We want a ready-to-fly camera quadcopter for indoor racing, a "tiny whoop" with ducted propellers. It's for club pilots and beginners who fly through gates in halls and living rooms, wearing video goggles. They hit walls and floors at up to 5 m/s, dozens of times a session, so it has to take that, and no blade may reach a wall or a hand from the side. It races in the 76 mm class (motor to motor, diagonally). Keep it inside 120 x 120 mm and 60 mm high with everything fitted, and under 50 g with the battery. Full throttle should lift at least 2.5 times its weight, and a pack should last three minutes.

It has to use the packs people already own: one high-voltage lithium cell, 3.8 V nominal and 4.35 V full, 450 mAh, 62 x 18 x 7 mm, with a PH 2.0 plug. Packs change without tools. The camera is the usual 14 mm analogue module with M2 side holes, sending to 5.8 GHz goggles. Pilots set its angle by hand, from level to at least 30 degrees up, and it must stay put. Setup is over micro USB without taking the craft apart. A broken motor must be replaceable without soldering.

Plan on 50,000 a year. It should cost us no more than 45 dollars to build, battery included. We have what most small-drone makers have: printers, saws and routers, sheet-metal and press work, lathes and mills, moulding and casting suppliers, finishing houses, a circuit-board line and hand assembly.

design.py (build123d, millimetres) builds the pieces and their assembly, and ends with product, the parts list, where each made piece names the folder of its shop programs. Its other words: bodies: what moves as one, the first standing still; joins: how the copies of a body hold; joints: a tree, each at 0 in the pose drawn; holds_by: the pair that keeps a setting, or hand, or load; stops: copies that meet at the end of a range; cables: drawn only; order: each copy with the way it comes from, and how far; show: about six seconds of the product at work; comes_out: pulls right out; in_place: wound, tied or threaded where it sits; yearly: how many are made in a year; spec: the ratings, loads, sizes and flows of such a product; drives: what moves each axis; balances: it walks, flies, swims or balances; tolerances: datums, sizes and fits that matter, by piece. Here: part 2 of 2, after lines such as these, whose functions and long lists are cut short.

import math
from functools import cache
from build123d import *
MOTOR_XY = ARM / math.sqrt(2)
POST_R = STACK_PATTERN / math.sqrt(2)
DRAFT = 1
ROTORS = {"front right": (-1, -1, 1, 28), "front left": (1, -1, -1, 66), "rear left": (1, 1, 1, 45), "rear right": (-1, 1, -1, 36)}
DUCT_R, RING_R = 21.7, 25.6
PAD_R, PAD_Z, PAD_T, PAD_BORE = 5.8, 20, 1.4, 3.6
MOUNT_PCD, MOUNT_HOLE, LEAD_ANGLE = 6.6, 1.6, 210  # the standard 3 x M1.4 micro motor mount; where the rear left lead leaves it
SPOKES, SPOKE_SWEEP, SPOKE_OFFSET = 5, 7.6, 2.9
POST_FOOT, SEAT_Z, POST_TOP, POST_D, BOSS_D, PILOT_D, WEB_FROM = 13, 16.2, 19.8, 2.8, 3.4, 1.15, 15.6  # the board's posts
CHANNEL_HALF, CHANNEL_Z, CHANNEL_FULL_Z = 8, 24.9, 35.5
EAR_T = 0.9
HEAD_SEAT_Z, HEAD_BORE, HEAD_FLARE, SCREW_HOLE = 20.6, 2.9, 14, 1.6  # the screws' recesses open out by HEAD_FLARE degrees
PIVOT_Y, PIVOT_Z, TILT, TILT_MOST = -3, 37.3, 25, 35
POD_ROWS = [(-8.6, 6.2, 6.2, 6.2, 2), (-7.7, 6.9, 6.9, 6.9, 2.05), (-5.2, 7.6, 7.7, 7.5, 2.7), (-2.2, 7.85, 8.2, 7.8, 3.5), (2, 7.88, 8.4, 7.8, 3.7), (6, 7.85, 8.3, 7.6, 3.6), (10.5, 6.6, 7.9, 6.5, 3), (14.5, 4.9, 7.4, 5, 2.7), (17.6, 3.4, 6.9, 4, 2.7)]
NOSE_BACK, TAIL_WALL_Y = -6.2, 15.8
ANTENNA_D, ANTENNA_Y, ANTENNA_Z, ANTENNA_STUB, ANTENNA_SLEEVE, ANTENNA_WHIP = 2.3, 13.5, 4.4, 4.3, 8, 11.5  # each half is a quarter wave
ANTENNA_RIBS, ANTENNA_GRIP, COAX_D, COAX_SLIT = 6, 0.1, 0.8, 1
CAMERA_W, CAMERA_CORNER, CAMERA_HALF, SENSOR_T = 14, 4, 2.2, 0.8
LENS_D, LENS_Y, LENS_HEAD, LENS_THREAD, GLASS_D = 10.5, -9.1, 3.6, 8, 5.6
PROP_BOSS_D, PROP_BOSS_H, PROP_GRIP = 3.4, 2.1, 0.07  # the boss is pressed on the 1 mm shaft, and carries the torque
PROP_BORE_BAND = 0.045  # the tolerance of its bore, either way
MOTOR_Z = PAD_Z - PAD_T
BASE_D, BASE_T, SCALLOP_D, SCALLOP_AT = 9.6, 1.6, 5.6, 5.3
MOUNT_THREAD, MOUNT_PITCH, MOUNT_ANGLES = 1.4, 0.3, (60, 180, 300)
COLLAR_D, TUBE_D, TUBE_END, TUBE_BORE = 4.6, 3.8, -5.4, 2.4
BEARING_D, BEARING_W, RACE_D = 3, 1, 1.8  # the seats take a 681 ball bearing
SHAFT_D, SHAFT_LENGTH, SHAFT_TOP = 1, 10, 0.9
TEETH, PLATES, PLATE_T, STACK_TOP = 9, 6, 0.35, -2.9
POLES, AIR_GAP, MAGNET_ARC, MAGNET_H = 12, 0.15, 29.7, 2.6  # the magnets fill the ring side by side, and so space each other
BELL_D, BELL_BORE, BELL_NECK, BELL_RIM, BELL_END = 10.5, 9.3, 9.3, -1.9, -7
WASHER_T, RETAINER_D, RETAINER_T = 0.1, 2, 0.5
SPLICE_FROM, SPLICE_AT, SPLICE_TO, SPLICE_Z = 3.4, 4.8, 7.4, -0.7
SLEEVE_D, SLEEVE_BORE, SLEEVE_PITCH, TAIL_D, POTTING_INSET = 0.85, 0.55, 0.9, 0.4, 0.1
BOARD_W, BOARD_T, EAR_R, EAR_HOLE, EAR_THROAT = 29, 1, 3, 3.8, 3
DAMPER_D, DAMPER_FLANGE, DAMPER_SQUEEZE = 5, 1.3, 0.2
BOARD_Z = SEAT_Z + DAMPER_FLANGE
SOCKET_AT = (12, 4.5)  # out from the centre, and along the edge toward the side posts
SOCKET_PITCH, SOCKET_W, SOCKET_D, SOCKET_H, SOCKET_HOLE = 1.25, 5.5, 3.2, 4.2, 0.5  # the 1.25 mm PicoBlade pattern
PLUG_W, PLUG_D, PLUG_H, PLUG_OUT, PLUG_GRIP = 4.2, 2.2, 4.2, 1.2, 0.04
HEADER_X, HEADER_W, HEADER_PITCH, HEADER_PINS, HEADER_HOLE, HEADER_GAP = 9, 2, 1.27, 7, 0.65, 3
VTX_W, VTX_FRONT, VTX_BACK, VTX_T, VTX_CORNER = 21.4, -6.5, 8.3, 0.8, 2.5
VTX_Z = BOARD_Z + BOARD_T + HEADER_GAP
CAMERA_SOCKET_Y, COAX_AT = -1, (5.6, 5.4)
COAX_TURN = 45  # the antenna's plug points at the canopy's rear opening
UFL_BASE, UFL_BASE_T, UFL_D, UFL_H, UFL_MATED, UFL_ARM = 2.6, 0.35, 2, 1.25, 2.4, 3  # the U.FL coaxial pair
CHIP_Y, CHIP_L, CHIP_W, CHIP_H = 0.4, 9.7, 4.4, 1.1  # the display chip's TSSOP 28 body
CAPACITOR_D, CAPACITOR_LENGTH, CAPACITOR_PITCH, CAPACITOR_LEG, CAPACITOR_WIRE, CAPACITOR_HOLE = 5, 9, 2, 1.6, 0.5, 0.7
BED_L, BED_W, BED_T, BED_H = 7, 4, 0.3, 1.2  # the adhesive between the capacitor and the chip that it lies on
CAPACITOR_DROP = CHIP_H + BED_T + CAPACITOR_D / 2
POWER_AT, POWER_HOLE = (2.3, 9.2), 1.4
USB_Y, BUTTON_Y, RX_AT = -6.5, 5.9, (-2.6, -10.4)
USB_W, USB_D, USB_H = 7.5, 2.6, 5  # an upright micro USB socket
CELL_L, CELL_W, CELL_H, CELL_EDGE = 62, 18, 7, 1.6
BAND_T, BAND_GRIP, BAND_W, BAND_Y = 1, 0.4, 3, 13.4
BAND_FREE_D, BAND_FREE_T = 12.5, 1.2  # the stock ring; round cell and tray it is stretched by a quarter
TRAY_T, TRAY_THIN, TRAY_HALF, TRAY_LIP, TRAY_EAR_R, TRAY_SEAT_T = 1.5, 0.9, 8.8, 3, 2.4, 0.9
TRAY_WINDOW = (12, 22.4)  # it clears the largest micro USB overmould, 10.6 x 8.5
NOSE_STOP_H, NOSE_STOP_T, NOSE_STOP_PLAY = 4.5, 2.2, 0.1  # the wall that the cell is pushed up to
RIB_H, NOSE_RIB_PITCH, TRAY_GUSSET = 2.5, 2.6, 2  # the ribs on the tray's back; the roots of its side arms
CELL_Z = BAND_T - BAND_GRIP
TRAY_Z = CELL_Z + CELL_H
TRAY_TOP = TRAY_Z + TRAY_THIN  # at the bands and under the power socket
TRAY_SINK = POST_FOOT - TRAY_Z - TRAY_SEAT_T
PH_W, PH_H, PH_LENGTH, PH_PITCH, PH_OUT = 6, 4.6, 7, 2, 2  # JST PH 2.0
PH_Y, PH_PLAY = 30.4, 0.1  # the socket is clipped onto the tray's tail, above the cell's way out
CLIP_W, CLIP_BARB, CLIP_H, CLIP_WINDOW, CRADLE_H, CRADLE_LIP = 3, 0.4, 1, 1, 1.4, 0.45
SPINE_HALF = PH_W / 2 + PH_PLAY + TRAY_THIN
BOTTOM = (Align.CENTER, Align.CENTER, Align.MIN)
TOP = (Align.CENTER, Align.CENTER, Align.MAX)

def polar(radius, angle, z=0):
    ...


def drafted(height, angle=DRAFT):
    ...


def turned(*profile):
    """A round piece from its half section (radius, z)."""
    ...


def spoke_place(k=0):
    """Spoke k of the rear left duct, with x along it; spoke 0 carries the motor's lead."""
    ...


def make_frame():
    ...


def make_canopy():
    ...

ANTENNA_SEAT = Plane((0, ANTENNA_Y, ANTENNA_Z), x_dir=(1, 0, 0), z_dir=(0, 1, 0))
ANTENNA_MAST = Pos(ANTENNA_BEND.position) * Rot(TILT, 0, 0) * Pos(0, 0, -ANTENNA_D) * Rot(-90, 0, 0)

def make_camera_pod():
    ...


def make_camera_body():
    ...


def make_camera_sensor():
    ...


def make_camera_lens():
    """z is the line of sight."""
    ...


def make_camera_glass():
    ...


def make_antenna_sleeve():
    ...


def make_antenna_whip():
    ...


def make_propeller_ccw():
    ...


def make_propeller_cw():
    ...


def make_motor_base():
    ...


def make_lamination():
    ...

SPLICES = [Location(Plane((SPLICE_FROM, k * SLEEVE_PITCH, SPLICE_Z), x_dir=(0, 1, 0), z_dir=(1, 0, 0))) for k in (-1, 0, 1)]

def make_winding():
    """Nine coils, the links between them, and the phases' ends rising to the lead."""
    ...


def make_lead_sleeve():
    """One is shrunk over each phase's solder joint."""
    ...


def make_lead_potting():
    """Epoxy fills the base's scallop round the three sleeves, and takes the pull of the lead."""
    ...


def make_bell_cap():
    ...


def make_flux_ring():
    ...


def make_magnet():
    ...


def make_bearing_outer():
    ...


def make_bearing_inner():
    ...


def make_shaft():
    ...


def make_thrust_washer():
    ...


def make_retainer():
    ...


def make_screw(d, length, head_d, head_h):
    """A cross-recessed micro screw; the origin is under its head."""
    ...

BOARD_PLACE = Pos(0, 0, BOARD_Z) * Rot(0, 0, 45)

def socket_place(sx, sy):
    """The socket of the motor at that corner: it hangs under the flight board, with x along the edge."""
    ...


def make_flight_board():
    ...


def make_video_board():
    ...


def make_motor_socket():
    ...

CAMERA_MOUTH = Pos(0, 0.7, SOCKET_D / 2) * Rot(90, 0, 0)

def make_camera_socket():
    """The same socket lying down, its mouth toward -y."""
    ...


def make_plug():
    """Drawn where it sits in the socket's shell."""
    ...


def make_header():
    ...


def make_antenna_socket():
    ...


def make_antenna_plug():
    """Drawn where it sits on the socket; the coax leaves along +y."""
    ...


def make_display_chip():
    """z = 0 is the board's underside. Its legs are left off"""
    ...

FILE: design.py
def make_capacitor():
    """It lies along x on the display chip, its legs bent up through the board; z = 0 is the board's underside."""
    end, r, bend = CAPACITOR_LENGTH / 2 + CAPACITOR_LEG, CAPACITOR_WIRE / 2, 2 * CAPACITOR_WIRE
    with BuildPart() as leg:
        with BuildLine(Plane.XZ):
            FilletPolyline((0, -CAPACITOR_DROP), (end, -CAPACITOR_DROP), (end, BOARD_T + 0.4), radius=bend)
        with BuildSketch(Plane.YZ):
            with Locations((0, -CAPACITOR_DROP)):
                Circle(r)
        sweep()
    with BuildPart() as part:
        with Locations((0, 0, -CAPACITOR_DROP)):
            Cylinder(CAPACITOR_D / 2, CAPACITOR_LENGTH, rotation=(0, 90, 0))
        fillet(part.edges().filter_by(GeomType.CIRCLE), 0.4)
        with GridLocations(0, CAPACITOR_PITCH, 1, 2):
            add(leg.part)
    return part.part


def make_usb_socket():
    """Its mouth is toward -z; z = 0 is the board's underside."""
    with BuildPart() as part:
        Box(USB_W, USB_D, USB_H, align=TOP)
        with Locations((0, 0, -1)):
            Box(USB_W - 0.6, USB_D - 0.6, USB_H, align=TOP, mode=Mode.SUBTRACT)
            Box(USB_W / 2, 0.6, USB_H - 1.5, align=TOP)
    return part.part


def make_capacitor_bed():
    with BuildPart() as part:
        with Locations((0, 0, -CHIP_H)):
            Box(BED_L, BED_W, BED_H, align=TOP)
        with Locations((0, 0, -CAPACITOR_DROP)):
            Cylinder(CAPACITOR_D / 2, CAPACITOR_LENGTH, rotation=(0, 90, 0), mode=Mode.SUBTRACT)
    return part.part


def make_damper():
    """Drawn at its free height: the canopy squeezes each flange by 13 %."""
    bore, neck, r, low, high = POST_D / 2, EAR_HOLE / 2, DAMPER_D / 2, -DAMPER_SQUEEZE, POST_TOP - SEAT_Z + DAMPER_SQUEEZE
    with BuildPart() as part:
        add(turned((bore, low), (r, low), (r, DAMPER_FLANGE), (neck, DAMPER_FLANGE), (neck, DAMPER_FLANGE + BOARD_T), (r, DAMPER_FLANGE + BOARD_T), (r, high), (bore, high)))
        fillet([e for e in part.edges().filter_by(GeomType.CIRCLE) if e.radius > neck + 0.1], 0.35)
    return part.part


# ================================================================ Cell and its mount


def clip_windows(height=TRAY_THIN):
    """The openings under the barbs of the power socket's clips."""
    with BuildPart() as part:
        with Locations((0, PH_Y + PH_LENGTH / 2)):
            with GridLocations(PH_W + 2 * PH_PLAY - CLIP_WINDOW, 0, 2, 1):
                Box(CLIP_WINDOW, CLIP_W + 0.4, height, align=BOTTOM)
    return part.solids()


def socket_cradle():
    """A wall runs unbroken round the power socket to two lips beside its mouth, and takes the plug's push and pull; two clips on it keep the socket down."""
    inner, top = PH_W / 2 + PH_PLAY, TRAY_THIN + PH_H + PH_PLAY
    with BuildPart() as part:
        with BuildSketch(Plane.XY.offset(TRAY_THIN)):
            with Locations((0, PH_Y + PH_LENGTH / 2)):
                Rectangle(2 * SPINE_HALF, PH_LENGTH + 2 * (PH_PLAY + TRAY_THIN))
                Rectangle(2 * inner, PH_LENGTH + 2 * PH_PLAY, mode=Mode.SUBTRACT)
                Rectangle(PH_W - 2 * CRADLE_LIP, PH_LENGTH, align=(Align.CENTER, Align.MIN), mode=Mode.SUBTRACT)
        extrude(amount=CRADLE_H)
        with BuildSketch(Plane.XZ.offset(-PH_Y - PH_LENGTH / 2)):
            lean = drafted(top, DRAFT / 2) + 0.01
            Polygon((inner, TRAY_THIN), (SPINE_HALF, TRAY_THIN), (SPINE_HALF - 3 * lean, top + CLIP_H), (inner + 0.1, top + CLIP_H),
                    (PH_W / 2 - CLIP_BARB, top + 0.2), (PH_W / 2 - CLIP_BARB, top), (inner - lean, top), align=None)
            mirror(about=Plane.YZ)
        extrude(amount=CLIP_W / 2, both=True)
    return part.solids()


def make_battery_tray():
    """z = 0 is the face that the cell lies against. With the cell out, the window opens on the USB socket and the bind button, and the motors' plugs pull out past the rails."""
    rail, end, seat = TRAY_HALF, TRAY_EAR_R, BAND_W + 0.4
    nose, tail = -CELL_L / 2 - NOSE_STOP_PLAY, PH_Y - PH_PLAY - TRAY_THIN
    front = nose - NOSE_STOP_T
    quarter = [(POST_R, end), (rail + TRAY_GUSSET, end), (rail, end + TRAY_GUSSET), (rail, BAND_Y + seat / 2 + 0.8), (SPINE_HALF, POST_R)]
    half = quarter + [(-x, y) for x, y in quarter[::-1]]
    with BuildPart() as part:
        with BuildSketch():
            Polygon(*half, *[(-x, -y) for x, y in half], align=None)
            with Locations((0, front)):  # the spine runs under the front and rear bridges, clear of the propellers
                Rectangle(2 * SPINE_HALF, tail - front, align=(Align.CENTER, Align.MIN))
            with PolarLocations(POST_R, 2):
                Circle(end)
            RectangleRounded(*TRAY_WINDOW, 1.5, mode=Mode.SUBTRACT)
        extrude(amount=TRAY_T)
        with BuildSketch(Plane.YZ):  # the cell's stop
            Polygon((nose, 0), (front, 0), (front + drafted(NOSE_STOP_H), -NOSE_STOP_H), (nose - drafted(NOSE_STOP_H), -NOSE_STOP_H), align=None)
        extrude(amount=SPINE_HALF - 0.3, both=True)
        with Locations((0, front, TRAY_T)):  # three ribs stiffen the spine from the cell's stop to the front cup
            with GridLocations(NOSE_RIB_PITCH, 0, 3, 1):
                Box(TRAY_THIN, -POST_R - front, RIB_H, align=(Align.CENTER, Align.MIN, Align.MIN))
        with BuildSketch(Plane.YZ):  # one stiffens it from the rear cup outward
            Polygon((POST_R, TRAY_T), (tail, TRAY_T), (tail, TRAY_T + 0.4 * RIB_H), (POST_R, TRAY_T + RIB_H), align=None)
        extrude(amount=TRAY_THIN / 2, both=True)
        with BuildSketch(Plane.XZ):  # and the side arms from their cups inward
            for root, tip in ((-POST_R, -TRAY_WINDOW[0] / 2), (POST_R, TRAY_WINDOW[0] / 2)):
                Polygon((root, TRAY_T), (tip, TRAY_T), (tip, TRAY_T + 0.4 * RIB_H), (root, TRAY_T + RIB_H), align=None)
        extrude(amount=TRAY_THIN / 2, both=True)
        with Locations((0, tail)):
            Box(2 * SPINE_HALF, PH_LENGTH + 2 * (PH_PLAY + TRAY_THIN), TRAY_THIN, align=(Align.CENTER, Align.MIN, Align.MIN))
        add(socket_cradle())
        add(clip_windows(), mode=Mode.SUBTRACT)
        with GridLocations(CELL_W + TRAY_THIN + 0.2, 0, 2, 1):  # lips keep the cell in line
            Box(TRAY_THIN, 2 * end, TRAY_LIP, align=TOP)
        with Locations(*[(0, side * BAND_Y, TRAY_THIN) for side in (-1, 1)]):  # the bands' grooves
            Box(CELL_W, seat, TRAY_T, align=BOTTOM, mode=Mode.SUBTRACT)
        with PolarLocations(POST_R, 4):  # cups hold the cell well under the propellers, and sink the screws' heads clear of its pouch
            add(turned((0, TRAY_T), (end - 0.05, TRAY_T), (end - 0.12, POST_FOOT - TRAY_Z), (0, POST_FOOT - TRAY_Z)))
            Cone(HEAD_BORE / 2 + drafted(TRAY_SINK), HEAD_BORE / 2, TRAY_SINK, align=BOTTOM, mode=Mode.SUBTRACT)
            Cylinder(SCREW_HOLE / 2, POST_FOOT - TRAY_Z, align=BOTTOM, mode=Mode.SUBTRACT)
    return part.part


def make_battery_band():
    """Drawn as stretched round the cell and the tray, and BAND_GRIP into them; z is along the cell."""
    with BuildPart() as part:
        for grow, mode in ((BAND_T - BAND_GRIP, Mode.ADD), (-BAND_GRIP, Mode.SUBTRACT)):
            with BuildSketch() as section:
                with Locations((0, CELL_Z - grow)):
                    Rectangle(CELL_W + 2 * grow, CELL_H + TRAY_THIN + 2 * grow, align=(Align.CENTER, Align.MIN))
                fillet(section.vertices().group_by(Axis.Y)[0], CELL_EDGE + grow)
                fillet(section.vertices().group_by(Axis.Y)[-1], 0.6 + grow)
            extrude(amount=BAND_W / 2, both=True, mode=mode)
    return part.part


def make_cell():
    with BuildPart() as part:
        with BuildSketch(Plane.XZ):
            RectangleRounded(CELL_W, CELL_H, CELL_EDGE)
        extrude(amount=CELL_L / 2, both=True)
        chamfer(part.faces().filter_by(Axis.Y).edges(), 0.5)
    return part.part


def make_power_socket():
    """The aircraft's half of the PH 2.0 pair; its mouth is toward +y."""
    with BuildPart() as part:
        Box(PH_W, PH_LENGTH, PH_H, align=(Align.CENTER, Align.MIN, Align.MIN))
        with Locations((0, 2, PH_H / 2)):
            Box(PH_W - 1.2, PH_LENGTH, PH_H - 1.2, align=(Align.CENTER, Align.MIN, Align.CENTER), mode=Mode.SUBTRACT)
            Box(1.2, PH_LENGTH, PH_H, align=(Align.CENTER, Align.MIN, Align.MIN), mode=Mode.SUBTRACT)
    return part.part


def make_cell_plug():
    with BuildPart() as part:
        with Locations((0, 2, PH_H / 2)):
            Box(PH_W - 1.2 + PLUG_GRIP, PH_LENGTH - 2 + PH_OUT, PH_H - 1.2 + PLUG_GRIP, align=(Align.CENTER, Align.MIN, Align.CENTER))
            Box(1, PH_LENGTH - 2 + PH_OUT, PH_H / 2 - PH_PLAY, align=(Align.CENTER, Align.MIN, Align.MIN))
        with Locations((0, PH_LENGTH + PH_OUT, PH_H / 2)):
            Box(PH_W - 0.2, 0.8, PH_H - 1.2, align=(Align.CENTER, Align.MAX, Align.CENTER))
    return part.part


# ================================================================ Assembly

MOTOR_SCREW, FRAME_SCREW, PIVOT_SCREW = (MOUNT_THREAD, PAD_T + BASE_T, 2.5, 0.6), (1.4, 4, 2.6, 0.8), (2, 4, 3.8, 1)  # thread, length, head
MOTORS = [Location(Plane((sx * MOTOR_XY, sy * MOTOR_XY, MOTOR_Z), x_dir=(sx * polar(1, LEAD_ANGLE).X, sy * polar(1, LEAD_ANGLE).Y, 0))) for sx, sy, *_ in ROTORS.values()]
BELLS = [Pos(sx * MOTOR_XY, sy * MOTOR_XY, MOTOR_Z) * Rot(0, 0, angle) for sx, sy, _, angle in ROTORS.values()]
SOCKETS = [socket_place(sx, sy) for sx, sy, *_ in ROTORS.values()]
POD = Pos(0, PIVOT_Y, PIVOT_Z) * Rot(-TILT, 0, 0)
CAMERA_SOCKET = Pos(0, CAMERA_SOCKET_Y, VTX_Z + VTX_T)
ANTENNA_SOCKET = Pos(*COAX_AT, VTX_Z + VTX_T)
ANTENNA_PLUG = ANTENNA_SOCKET * Rot(0, 0, COAX_TURN)
UNDER_BOARD = Pos(0, CHIP_Y, BOARD_Z)
POWER_PAIR = Pos(0, PH_Y, TRAY_TOP + PH_H) * Rot(0, 180, 0)  # its key faces down

if __name__ == "__main__":
    base, lamination, winding, sleeve, potting = make_motor_base(), make_lamination(), make_winding(), make_lead_sleeve(), make_lead_potting()
    cap, flux_ring, magnet, shaft = make_bell_cap(), make_flux_ring(), make_magnet(), make_shaft()
    outer, inner, washer, retainer = make_bearing_outer(), make_bearing_inner(), make_thrust_washer(), make_retainer()
    ccw, cw, socket, plug = make_propeller_ccw(), make_propeller_cw(), make_motor_socket(), make_plug()
    damper, header, band = make_damper(), make_header(), make_battery_band()
    motor_screw, frame_screw, pivot_screw = make_screw(*MOTOR_SCREW), make_screw(*FRAME_SCREW), make_screw(*PIVOT_SCREW)
    hands = [hand for _, _, hand, _ in ROTORS.values()]
    assembly = Compound(children=[
        Location() * make_frame(),  # Frame-1
        Location() * make_canopy(),  # Canopy-1
        POD * make_camera_pod(),  # Camera pod-1
        POD * make_camera_body(),  # Camera body-1
        POD * make_camera_sensor(),  # Camera sensor-1
        POD * Rot(90, 0, 0) * make_camera_lens(),  # Camera lens-1
        POD * Rot(90, 0, 0) * Pos(0, 0, -LENS_Y - 2) * make_camera_glass(),  # Camera glass-1
        POD * make_antenna_sleeve(),  # Antenna sleeve-1
        POD * ANTENNA_MAST * Pos(0, 0, ANTENNA_SLEEVE + 1) * make_antenna_whip(),  # Antenna whip-1
        *[POD * Rot(0, 90 * side, 0) * Pos(0, 0, CHANNEL_HALF + EAR_T) * pivot_screw for side in (-1, 1)],  # Pivot screw
        *[m * base for m in MOTORS],  # Motor base
        *[m * Pos(0, 0, STACK_TOP - (k + 1) * PLATE_T) * lamination for m in MOTORS for k in range(PLATES)],  # Lamination
        *[m * winding for m in MOTORS],  # Winding
        *[m * splice * sleeve for m in MOTORS for splice in SPLICES],  # Lead sleeve
        *[m * potting for m in MOTORS],  # Lead potting
        *[m * Pos(0, 0, z) * outer for m in MOTORS for z in (-BEARING_W, TUBE_END)],  # Bearing outer ring
        *[b * Pos(0, 0, z) * inner for b in BELLS for z in (-BEARING_W, TUBE_END)],  # Bearing inner ring
        *[b * Pos(0, 0, SHAFT_TOP - SHAFT_LENGTH) * shaft for b in BELLS],  # Shaft
        *[b * washer for b in BELLS],  # Thrust washer
        *[b * Pos(0, 0, WASHER_T) * retainer for b in BELLS],  # Retainer
        *[b * cap for b in BELLS],  # Bell cap
        *[b * flux_ring for b in BELLS],  # Flux ring
        *[b * Rot(0, 0, k * 360 / POLES) * magnet for b in BELLS for k in range(POLES)],  # Magnet
        *[b * Pos(0, 0, BELL_END) * ccw for b, hand in zip(BELLS, hands) if hand > 0],  # Propeller CCW
        *[b * Pos(0, 0, BELL_END) * cw for b, hand in zip(BELLS, hands) if hand < 0],  # Propeller CW
        *[m * Pos(polar(MOUNT_PCD / 2, a, PAD_T)) * motor_screw for m in MOTORS for a in MOUNT_ANGLES],  # Motor screw
        BOARD_PLACE * make_flight_board(),  # Flight board-1
        *[Pos(polar(POST_R, 90 * k, SEAT_Z)) * damper for k in range(4)],  # Damper
        *[s * socket for s in SOCKETS],  # Motor socket
        *[s * plug for s in SOCKETS],  # Motor plug
        UNDER_BOARD * make_display_chip(),  # Display chip-1
        UNDER_BOARD * make_capacitor(),  # Capacitor-1
        UNDER_BOARD * make_capacitor_bed(),  # Capacitor bed-1
        Pos(0, USB_Y, BOARD_Z) * make_usb_socket(),  # USB socket-1
        *[Pos(side * HEADER_X, 0, BOARD_Z + BOARD_T) * header for side in (-1, 1)],  # Header
        Pos(0, 0, VTX_Z) * make_video_board(),  # Video board-1
        CAMERA_SOCKET * make_camera_socket(),  # Camera socket-1
        CAMERA_SOCKET * CAMERA_MOUTH * make_plug(),  # Camera plug-1
        ANTENNA_SOCKET * make_antenna_socket(),  # Antenna socket-1
        ANTENNA_PLUG * make_antenna_plug(),  # Antenna plug-1
        *[Pos(polar(POST_R, 90 * k, HEAD_SEAT_Z)) * frame_screw for k in range(4)],  # Frame screw
        *[Pos(polar(POST_R, 90 * k, TRAY_Z + TRAY_SINK)) * Rot(180, 0, 0) * frame_screw for k in range(4)],  # Frame screw
        Pos(0, 0, TRAY_Z) * make_battery_tray(),  # Battery tray-1
        *[Pos(0, side * BAND_Y, 0) * Rot(90, 0, 0) * band for side in (-1, 1)],  # Battery band
        Pos(0, 0, CELL_Z + CELL_H / 2) * make_cell(),  # Cell-1
        POWER_PAIR * make_power_socket(),  # Power socket-1
        POWER_PAIR * make_cell_plug(),  # Cell plug-1
    ])


# ================================================================ Wiring, joints and order of assembly

UP, DOWN, BACK, FORWARD = (0, 0, 1), (0, 0, -1), (0, 1, 0), (0, -1, 0)
WIRE_D = 0.55


def cable(d, finish, *stations):
    return {"d": d, "finish": finish, "through": [[body, list(Vector(at)), list(Vector(way).normalized())] for body, at, way in stations]}


def motor_wire(sx, sy, k):
    """Phase k (-1, 0, 1): from the winding, twisted along the spoke's slot, through the duct's wall and up into its plug."""
    motor, spoke = MOTORS[2], spoke_place()
    along = polar(1, 225 + SPOKE_SWEEP)
    bay = lambda out, side, z: Vector(out, side, z).rotate(Axis.Z, 45)
    way = [((motor * Pos(x, SLEEVE_PITCH * k, SPLICE_Z)).position, polar(1, LEAD_ANGLE)) for x in (SPLICE_AT, SPLICE_TO)]
    for n, (x, z, climb) in enumerate([(10.5, 18.3, 0.12), (13.3, 18.4, 0), (16.1, 18.2, -0.13), (18.9, 17.6, -0.23)]):
        twist = polar(0.36, 90 - 120 * k + 90 * n)
        way.append(((spoke * Pos(x, twist.X, z + twist.Y)).position, along + Vector(0, 0, climb)))
    drop, pin = bay(14.45, -0.7 - 0.6 * k, BOARD_Z - SOCKET_H - PLUG_OUT), bay(SOCKET_AT[0], -SOCKET_AT[1] - k * SOCKET_PITCH, BOARD_Z - SOCKET_H - PLUG_OUT)
    way += [((spoke * Pos(DUCT_R + 0.1, 0.6 * k, 16.8)).position, along + Vector(0, 0, -0.3)), (bay(14.45, -0.3 - 0.6 * k, 14.6), Vector(DOWN)), (drop, Vector(DOWN)),
            ((drop + pin) / 2 - Vector(0, 0, (drop - pin).length / 2), pin - drop), (pin, Vector(UP))]
    flip = lambda v: (sx * v.X, sy * v.Y, v.Z)
    return cable(WIRE_D, "black rubber", *[("frame", flip(at), flip(heading)) for at, heading in way])


def camera_wire(k, finish):
    """From the video board's socket, under the camera and round a slack loop into its back."""
    x, y, z = k * SOCKET_PITCH, CAMERA_SOCKET_Y + 0.7 - SOCKET_H - PLUG_OUT, VTX_Z + VTX_T + SOCKET_D / 2
    return cable(0.7, finish, ("frame", (x, y, z), FORWARD), ("frame", (x, y - 2.4, z + 2.4), UP), ("frame", (x, y, z + 4.8), BACK),
                 ("frame", (0.8 * k - 1.8, 12.4, 25.9), BACK), ("frame", (0.8 * k - 2.2, 15, 28.4), UP), ("frame", (0.8 * k - 2.2, 12.4, 30.9), (0, -1, 0.1)),
                 ("camera", (POD * Pos(x, CAMERA_HALF + SENSOR_T, -4.2)).position, Vector(FORWARD).rotate(Axis.X, -TILT)))


def power_wires(side, finish):
    """22 AWG: the aircraft's lead from the board past the rear post to the socket, and the cell's own from its plug round to one corner."""
    pin = lambda body, y: (body, (side * PH_PITCH / 2, PH_Y + y, TRAY_TOP + PH_H / 2), BACK)
    x, z, out = side * 3.1, POST_FOOT + 0.1, -0.7 * side
    return [cable(1.3, finish, ("frame", (side * POWER_AT[0], POWER_AT[1], BOARD_Z), DOWN), ("frame", (x, POWER_AT[1] + 4.6, z), BACK), ("frame", (x, POST_R + 1, z), BACK), ("frame", (0.65 * x, 25, z - 1.2), (-0.25 * side, 1, -0.3)), pin("frame", 0)),
            cable(1.3, finish, pin("plug", PH_LENGTH + PH_OUT), ("cell", (2.4 - out, 46, 7.4), (0.5, 0, -1)), ("cell", (5 - out, 40, 3.6), FORWARD), ("cell", (5 - out, CELL_L / 2, 3.6), FORWARD))]


def copies(piece, n, each=1):
    """The copies of a piece that belong to motor n."""
    return [f"{piece}-{n * each + k + 1}" for k in range(each)]


def propeller(n):
    return f"Propeller {'CW' if n % 2 else 'CCW'}-{n // 2 + 1}"


def rotor_copies(n):
    single = [c for piece in ("Shaft", "Thrust washer", "Retainer", "Bell cap", "Flux ring") for c in copies(piece, n)]
    return [*single, *copies("Bearing inner ring", n, 2), *copies("Magnet", n, POLES), propeller(n)]


def motor_joins(n):
    base, winding, potting, shaft, retainer, cap, flux, socket, plug = (f"{piece}-{n + 1}" for piece in ("Motor base", "Winding", "Lead potting", "Shaft", "Retainer", "Bell cap", "Flux ring", "Motor socket", "Motor plug"))
    plates = copies("Lamination", n, PLATES)
    return [*[[a, b, "glue"] for a, b in zip(plates, plates[1:])],  # bonded into a stack on a keyed mandrel, before it is wound
            *[[plate, base, "glue"] for plate in plates], [winding, plates[0], "tie"],
            *[[sleeve, winding, "press"] for sleeve in copies("Lead sleeve", n, 3)],  # shrunk on with heat
            [potting, base, "glue"],
            *[[outer, base, "glue"] for outer in copies("Bearing outer ring", n, 2)],
            *[[inner, shaft, "press"] for inner in copies("Bearing inner ring", n, 2)],
            [shaft, cap, "press"],  # the press stops on a gauge that sets the shaft's stand-out
            [retainer, shaft, "press"], [flux, cap, "glue"], *[[magnet, flux, "glue"] for magnet in copies("Magnet", n, POLES)],
            [propeller(n), shaft, "press"], [propeller(n), flux, "press"], [socket, "Flight board-1", "solder"],
            [plug, socket, "press"]]  # a plug is held by its contacts' springs and its friction ramps


def put(names, way, travel):
    return {"put": names if isinstance(names, list) else [names], "from": list(Vector(way)), "travel": travel}


def motor_steps(n):
    one = lambda piece: f"{piece}-{n + 1}"
    plates, bearings = copies("Lamination", n, PLATES), list(zip(copies("Bearing outer ring", n, 2), copies("Bearing inner ring", n, 2)))
    return [{"group": f"stator {n + 1}", "steps": [{"put": plates[:1]}, *[put(plate, DOWN, 4) for plate in plates[1:]], {"put": [one("Winding")], "in_place": "wound"}]},
            {"group": f"bell {n + 1}", "steps": [{"put": [one("Bell cap")]}, put(one("Shaft"), UP, 10), put(one("Flux ring"), UP, 10), *[put(magnet, UP, 10) for magnet in copies("Magnet", n, POLES)]]},
            {"group": f"motor {n + 1}", "steps": [{"put": [one("Motor base")]}, put(list(bearings[0]), UP, 4), put(list(bearings[1]), DOWN, 4), put(f"@stator {n + 1}", DOWN, 8),
                                                  *[put(sleeve, MOTORS[n].x_axis.direction, 6) for sleeve in copies("Lead sleeve", n, 3)], {"put": [one("Lead potting")], "in_place": "poured"},
                                                  put(f"@bell {n + 1}", DOWN, 10), put(one("Thrust washer"), UP, 3), put(one("Retainer"), UP, 3)]}]


def thread(male, d, pitch, start, end):
    return {"male": male, "d": d, "pitch": pitch, "from": list(start), "to": list(end)}


def made(folder, material, finish, **more):
    return {"folder": folder, "material": material, "finish": finish, **more}


def bought(name, material, finish, grams, **more):
    return {"bought": name, "material": material, "finish": finish, "grams": grams, **more}


CAMERA = "analog FPV camera 14 mm, 2.1 mm lens, 5 V 0.6 W"
ANTENNA = "sleeve dipole antenna 5.8 GHz"
BEARING = "ball bearing 681, 1 x 3 x 1"
CAMERA_COPIES = ["Camera body-1", "Camera sensor-1", "Camera lens-1", "Camera glass-1"]
ANTENNA_COPIES = ["Antenna sleeve-1", "Antenna whip-1"]
POD_BACK, POD_UP = (Vector(way).rotate(Axis.X, -TILT) for way in (BACK, UP))
MOTOR_KV, CELL_VOLTS, CELL_FULL_VOLTS, MOTOR_AMPS, MOTOR_PEAK_AMPS = 15000, 3.8, 4.35, 3, 5
THRUST, FINGER = 0.4, 10  # N: a rotor at full throttle on a full cell, and a finger that tilts the camera
TORQUE_PER_AMP = 60 / (2 * math.pi * MOTOR_KV)
spin = lambda turns: {name: hand * 360 * turns for name, (_, _, hand, _) in ROTORS.items()}

product = {
    "name": "Tinyhawk III ducted FPV quadcopter",
    "yearly": 50000,
    "balances": True,
    "pieces": {
        "Frame": made("frame", "PP", "white plastic"),
        "Canopy": made("canopy", "PP", "white plastic"),
        "Camera pod": made("camera_pod", "PP", "white plastic"),
        "Battery tray": made("battery_tray", "PP", "white plastic"),
        "Propeller CCW": made("propeller_ccw", "PA6", "#f0443a plastic"),
        "Propeller CW": made("propeller_cw", "PA6", "#f0443a plastic"),
        "Motor base": made("motor_base", "aluminium 7075-T6", "black anodised aluminium", threads=[thread(False, MOUNT_THREAD, MOUNT_PITCH, polar(MOUNT_PCD / 2, a), polar(MOUNT_PCD / 2, a, -BASE_T)) for a in MOUNT_ANGLES]),
        "Bell cap": made("bell_cap", "aluminium 7075-T6", "black anodised aluminium"),
        "Flux ring": made("flux_ring", "free-cutting steel 11SMnPb30", "blackened steel"),
        "Lamination": made("lamination", "electrical steel M270-35A", "#2c4034 paint"),
        "Flight board": made("flight_board", "FR4", "black plastic"),
        "Video board": made("video_board", "FR4", "black plastic"),
        "Winding": bought("enamelled copper wire 0.18 mm, 220 C, nine coils of 13 turns in delta", "copper", "copper", 0.25),
        "Lead sleeve": bought("heat-shrink tube 1.0, 4 long", "HDPE", "black rubber", 0.002),
        "Lead potting": bought("black epoxy potting resin", "resin", "black plastic", 0.008),
        "Magnet": bought("neodymium arc magnet N45H 2.4 x 2.6 x 0.4", "steel", "nickel", 0.017),
        "Shaft": bought(f"precision shaft {SHAFT_D} h5 x {SHAFT_LENGTH}, hardened and ground", "stainless steel 420", "stainless steel", 0.06),
        "Bearing outer ring": bought(BEARING, "bearing steel 100Cr6", "steel", 0.025),
        "Bearing inner ring": bought(BEARING, "bearing steel 100Cr6", "steel", 0.01),
        "Thrust washer": bought("shim washer 1 x 1.8 x 0.1", "brass C260", "brass", 0.0015),
        "Retainer": bought("push-on retaining ring for a 1 mm shaft", "stainless steel 304", "stainless steel", 0.01),
        "Motor screw": bought("cross-head micro screw M1.4x3 with thread-locking patch", "steel", "blackened steel", 0.055, threads=[thread(True, MOUNT_THREAD, MOUNT_PITCH, (0, 0, 0), (0, 0, -MOTOR_SCREW[1]))]),
        "Frame screw": bought("cross-head thread-forming screw 1.4x4", "steel", "blackened steel", 0.07, threads=[thread(True, FRAME_SCREW[0], -0.45, (0, 0, 0), (0, 0, -FRAME_SCREW[1]))]),
        "Pivot screw": bought("cross-head wafer screw M2x4 with thread-locking patch", "steel", "blackened steel", 0.16, threads=[thread(True, PIVOT_SCREW[0], 0.4, (0, 0, 0), (0, 0, -PIVOT_SCREW[1]))]),
        # The camera's two M2 threads are brass inserts in its body
        "Camera body": bought(CAMERA, "PC", "black plastic", 0.8, threads=[thread(False, PIVOT_SCREW[0], 0.4, (side * CAMERA_W / 2, 0, 0), (side * LENS_THREAD / 2, 0, 0)) for side in (-1, 1)]),
        "Camera sensor": bought(CAMERA, "FR4", "#1c2a1e plastic", 0.7),
        "Camera lens": bought(CAMERA, "PC", "#2a2c30 plastic", 1.2),
        "Camera glass": bought(CAMERA, "glass", "#120e14 plastic", 0.2),
        "Antenna sleeve": bought(ANTENNA, "brass C260", "black rubber", 0.35),  # a brass tube on the coax, under heat-shrink
        "Antenna whip": bought(ANTENNA, "copper", "#e8e4dc plastic", 0.015),
        "Damper": bought("damping grommet 5 x 4, bore 2.8, for a 3.8 hole", "silicone", "black rubber", 0.045),
        "Motor socket": bought("PicoBlade socket, 3 pins at 1.25, upright", "PA6", "#efe6cc plastic", 0.09),
        "Camera socket": bought("PicoBlade socket, 3 pins at 1.25, right angle", "PA6", "#efe6cc plastic", 0.1),
        "Motor plug": bought("PicoBlade plug, 3 pins at 1.25", "PA6", "#efe6cc plastic", 0.06),
        "Camera plug": bought("PicoBlade plug, 3 pins at 1.25", "PA6", "#efe6cc plastic", 0.06),
        "Antenna socket": bought("U.FL coaxial socket, 50 ohm", "brass C260", "brass", 0.016),
        "Antenna plug": bought("U.FL coaxial plug, 50 ohm", "brass C260", "brass", 0.04),
        "Header": bought(f"stacking pin header, {HEADER_PINS} pins at {HEADER_PITCH}", "PA6", "nickel", 0.14),
        "Display chip": bought("on-screen display chip AT7456E, TSSOP 28", "resin", "black plastic", 0.11),
        "USB socket": bought("micro USB B socket, upright, surface mounted", "stainless steel 304", "nickel", 0.4),
        "Capacitor bed": bought("epoxy staking resin", "resin", "white plastic", 0.02),
        "Battery band": bought(f"flat silicone ring {BAND_FREE_D} inside x {BAND_W} x {BAND_FREE_T}, 50 Shore A", "silicone", "white rubber", 0.18),
        "Capacitor": bought("electrolytic capacitor 220 uF 10 V, 5 x 9", "aluminium", "black plastic", 0.4),
        "Cell": bought("LiPo HV pouch cell 3.8 V 450 mAh 80C", "aluminium", "#1d1d20 plastic", 12.7),
        "Power socket": bought("JST PH 2.0 cable socket, 2 pins", "PA6", "white plastic", 0.2),
        "Cell plug": bought("JST PH 2.0 plug, 2 pins", "PA6", "white plastic", 0.15),
    },
    "tolerances": {f"Propeller {hand}": {"features": [{"at": [0, 0, -PROP_BOSS_H / 2], "size": [-PROP_BORE_BAND, PROP_BORE_BAND]}]} for hand in ("CCW", "CW")},
    "bodies": {
        "frame": ["Frame-1"],
        **{f"{name} rotor": rotor_copies(n) for n, name in enumerate(ROTORS)},
        "camera": ["Camera pod-1", *CAMERA_COPIES, *ANTENNA_COPIES, "Pivot screw-1", "Pivot screw-2"],
        "cell": ["Cell-1"],
        "plug": ["Cell plug-1"],
    },
    "joins": [
        *[join for n in range(4) for join in motor_joins(n)],
        *[[f"Camera {a}-1", f"Camera {b}-1", "glue"] for a, b in (("sensor", "body"), ("lens", "body"), ("glass", "lens"))],
        ["Antenna sleeve-1", "Camera pod-1", "press"],
        ["Display chip-1", "Flight board-1", "solder"],
        ["USB socket-1", "Flight board-1", "solder"],
        ["Capacitor-1", "Flight board-1", "solder"],
        *[["Capacitor bed-1", other, "glue"] for other in ("Capacitor-1", "Display chip-1")],
        *[[f"Header-{k}", board, "solder"] for k in (1, 2) for board in ("Flight board-1", "Video board-1")],
        ["Camera socket-1", "Video board-1", "solder"],
        ["Camera plug-1", "Camera socket-1", "press"],
        ["Antenna socket-1", "Video board-1", "solder"],
        ["Antenna plug-1", "Antenna socket-1", "press"],  # its sprung shell clicks on
        ["Power socket-1", "Battery tray-1", "snap"],
    ],
    "joints": [
        *[{"name": name, "type": "hinge", "on": "frame", "moves": f"{name} rotor", "at": [sx * MOTOR_XY, sy * MOTOR_XY, MOTOR_Z - 3], "axis": [0, 0, 1]} for name, (sx, sy, *_) in ROTORS.items()],
        # The pivot screws squeeze the canopy's ears against the pod, and their friction keeps the tilt
        {"name": "camera tilt", "type": "hinge", "on": "frame", "moves": "camera", "at": [0, PIVOT_Y, PIVOT_Z], "axis": [-1, 0, 0], "range": [-TILT, TILT_MOST - TILT], "holds_by": ["Camera pod-1", "Canopy-1"]},
        {"name": "unplug", "type": "slide", "on": "frame", "moves": "plug", "at": [0, PH_Y + PH_LENGTH / 2, TRAY_TOP + PH_H / 2], "axis": list(BACK), "range": [0, 2 * PH_LENGTH],
         "comes_out": True, "holds_by": ["Cell plug-1", "Power socket-1"]},
        {"name": "cell change", "type": "slide", "on": "frame", "moves": "cell", "at": [0, 0, CELL_Z + CELL_H / 2], "axis": list(BACK), "range": [0, round(CELL_L / 2 + BAND_Y + BAND_W)],
         "comes_out": True, "holds_by": ["Battery band-1", "Cell-1"]},
    ],
    "stops": [{"joint": "camera tilt", "at": end, "between": ["Camera pod-1", "Canopy-1"]} for end in (-TILT, TILT_MOST - TILT)],
    "drives": [{"joint": name, "by": [f"Winding-{n + 1}", f"Flux ring-{n + 1}"], "rated": TORQUE_PER_AMP * MOTOR_AMPS, "peak": TORQUE_PER_AMP * MOTOR_PEAK_AMPS, "speed": 6 * MOTOR_KV * CELL_VOLTS, "brake": False} for n, name in enumerate(ROTORS)],
    # Rails
    #   VBAT   the cell, 3.0 to 4.35 V, 36 A; over the PH 2.0 pair and two 22 AWG wires to J5 of the flight board; 5.2 A in hover, 20 A in bursts
    #          a flight cell has no fuse or protection board, as a trip would drop the aircraft: the divider R3, R4 gives the low-cell warning, and it is charged outside
    # the PH 2.0 pair and the motors' plugs run far over their catalogue's steady 2 A and 1 A
    #   +5V    the boost converter U5 on the flight board, 0.7 A; over header J6 to the video board and the camera
    #   +3V3   the regulator U6, fed through diodes from +5V, VBAT or USB, 0.5 A; processor, gyro, receiver, display chip and the four motor controllers
    # Loads and inputs
    #   motors front right, front left, rear left, rear right: controllers U7 to U10 with six MOSFETs each, 5 A, the upper ones driven from VBAT by U11 to U14; sockets J1 to J4; three black wires each
    #   rotor position: back-EMF on the same wires; there is no brake and no encoder
    #   gyro U2 and receiver U3: on the flight board's SPI buses; the receiver's wire antenna lies under the front bridge
    # camera: red, black and yellow wires to J3 of the video board, and leaves by the U.FL socket J4 and the coax to the dipole
    #   bind and boot button SW1, USB socket J8 and the SWD pads: under the flight board, reached through the tray's window with the cell out
    #   stop: the radio's arm switch and the signal-loss cut-off; pulling the PH 2.0 plug isolates everything
    "cables": [
        *[motor_wire(sx, sy, k) for sx, sy, *_ in ROTORS.values() for k in (-1, 0, 1)],
        camera_wire(-1, "red rubber"), camera_wire(0, "black rubber"), camera_wire(1, "yellow rubber"),
        *power_wires(-1, "red rubber"), *power_wires(1, "black rubber"),
        cable(COAX_D, "black rubber", ("frame", (ANTENNA_PLUG * Pos(0, UFL_ARM, UFL_MATED - COAX_D / 2 - 0.15)).position, polar(1, 90 + COAX_TURN)), ("frame", (1.6, 11, 27.8), UP), ("frame", (2.6, 8, 31), FORWARD), ("camera", (1.6, 4.8, 34), UP),  # slack for the tilt
              ("camera", (POD * Pos(0.4, ANTENNA_Y - 3.5, ANTENNA_Z - 0.2)).position, (-0.2, 1, -0.1)), ("camera", (POD * Location(ANTENNA_SEAT)).position, POD_BACK)),
        cable(0.5, "white rubber", ("frame", (*RX_AT, BOARD_Z), DOWN), ("frame", (RX_AT[0], RX_AT[1] - 3.5, 14), FORWARD), ("frame", (RX_AT[0], -POST_R - 5, 14), FORWARD), ("frame", (RX_AT[0], -37.5, 14), FORWARD)),
    ],

    "order": [
        *[step for n in range(4) for step in motor_steps(n)],
        {"group": "video", "steps": [{"put": ["Video board-1"]}, put(["Camera socket-1", "Antenna socket-1"], UP, 5), put("Camera plug-1", FORWARD, 6), put("Antenna plug-1", UP, 4)]},  # each plug comes on its lead
        {"group": "boards", "steps": [{"put": ["Flight board-1"]}, put("Display chip-1", DOWN, 4), put("USB socket-1", DOWN, 6), put(copies("Motor socket", 0, 4), DOWN, 6), put("Capacitor-1", DOWN, 8),
                                      {"put": ["Capacitor bed-1"], "in_place": "poured"}, put(copies("Header", 0, 2), UP, 5), put("@video", UP, 6),
                                      *[put(f"Damper-{k + 1}", polar(1, 90 * k), 6) for k in range(4)]]},
        {"group": "pod", "steps": [{"put": ["Camera pod-1"]}, {"put": CAMERA_COPIES, "path": [list(POD_BACK * (NOSE_BACK - LENS_Y + 0.1)), list(POD_UP * -16)]}]},
        {"group": "canopy", "steps": [{"put": ["Canopy-1"]}, put("@pod", POD_UP, 20), put("Pivot screw-1", (-1, 0, 0), 8), put("Pivot screw-2", (1, 0, 0), 8)]},
        {"put": ["Frame-1"]},
        *[step for n in range(4) for step in (put(f"@motor {n + 1}", DOWN, 12), put(copies("Motor screw", n, 3), UP, 6))],
        put("@boards", UP, 14),
        put(copies("Motor plug", 0, 4), DOWN, 8),  # each comes crimped on its motor's lead
        put("@canopy", UP, 16),
        put(copies("Frame screw", 0, 4), UP, 32),
        put(ANTENNA_COPIES, POD_BACK, 6),  # once the rear screw is in, its coax is laid into the seat's slit and it is pushed home; for service it bends aside
        {"group": "tray", "steps": [{"put": ["Battery tray-1"]}, {"put": copies("Battery band", 0, 2), "in_place": "opened"}, put("Power socket-1", UP, 8)]},  # the socket comes on the board's lead
        put("@tray", DOWN, 6),
        put(copies("Frame screw", 1, 4), DOWN, 8),
        put([propeller(n) for n in range(4)], DOWN, 10),  # conditioned first; an anvil in the pad's bore backs the shaft, and spares the bearings
        put("Cell-1", BACK, CELL_L),
        put("Cell plug-1", BACK, PH_LENGTH),  # it comes on the cell's lead
    ],
    "show": [
        {"move": {"camera tilt": -TILT}, "seconds": 0.8},
        {"move": {"camera tilt": TILT_MOST - TILT, **spin(1)}, "seconds": 1.2},
        {"move": {"camera tilt": 0, **spin(4)}, "seconds": 1.5, "steady": True},
        {"move": spin(12), "seconds": 2.5, "steady": True},
    ],
    "spec": {"size": [105, 105, 45], "grams": 46, "volts": CELL_VOLTS,
             "loads": [*[{"on": propeller(n), "newtons": THRUST, "way": list(UP)} for n in range(4)], {"on": "Camera pod-1", "newtons": FINGER, "way": list(DOWN), "at": list((POD * Pos(0, POD_ROWS[-2][0], POD_ROWS[-2][2])).position)}]},
}
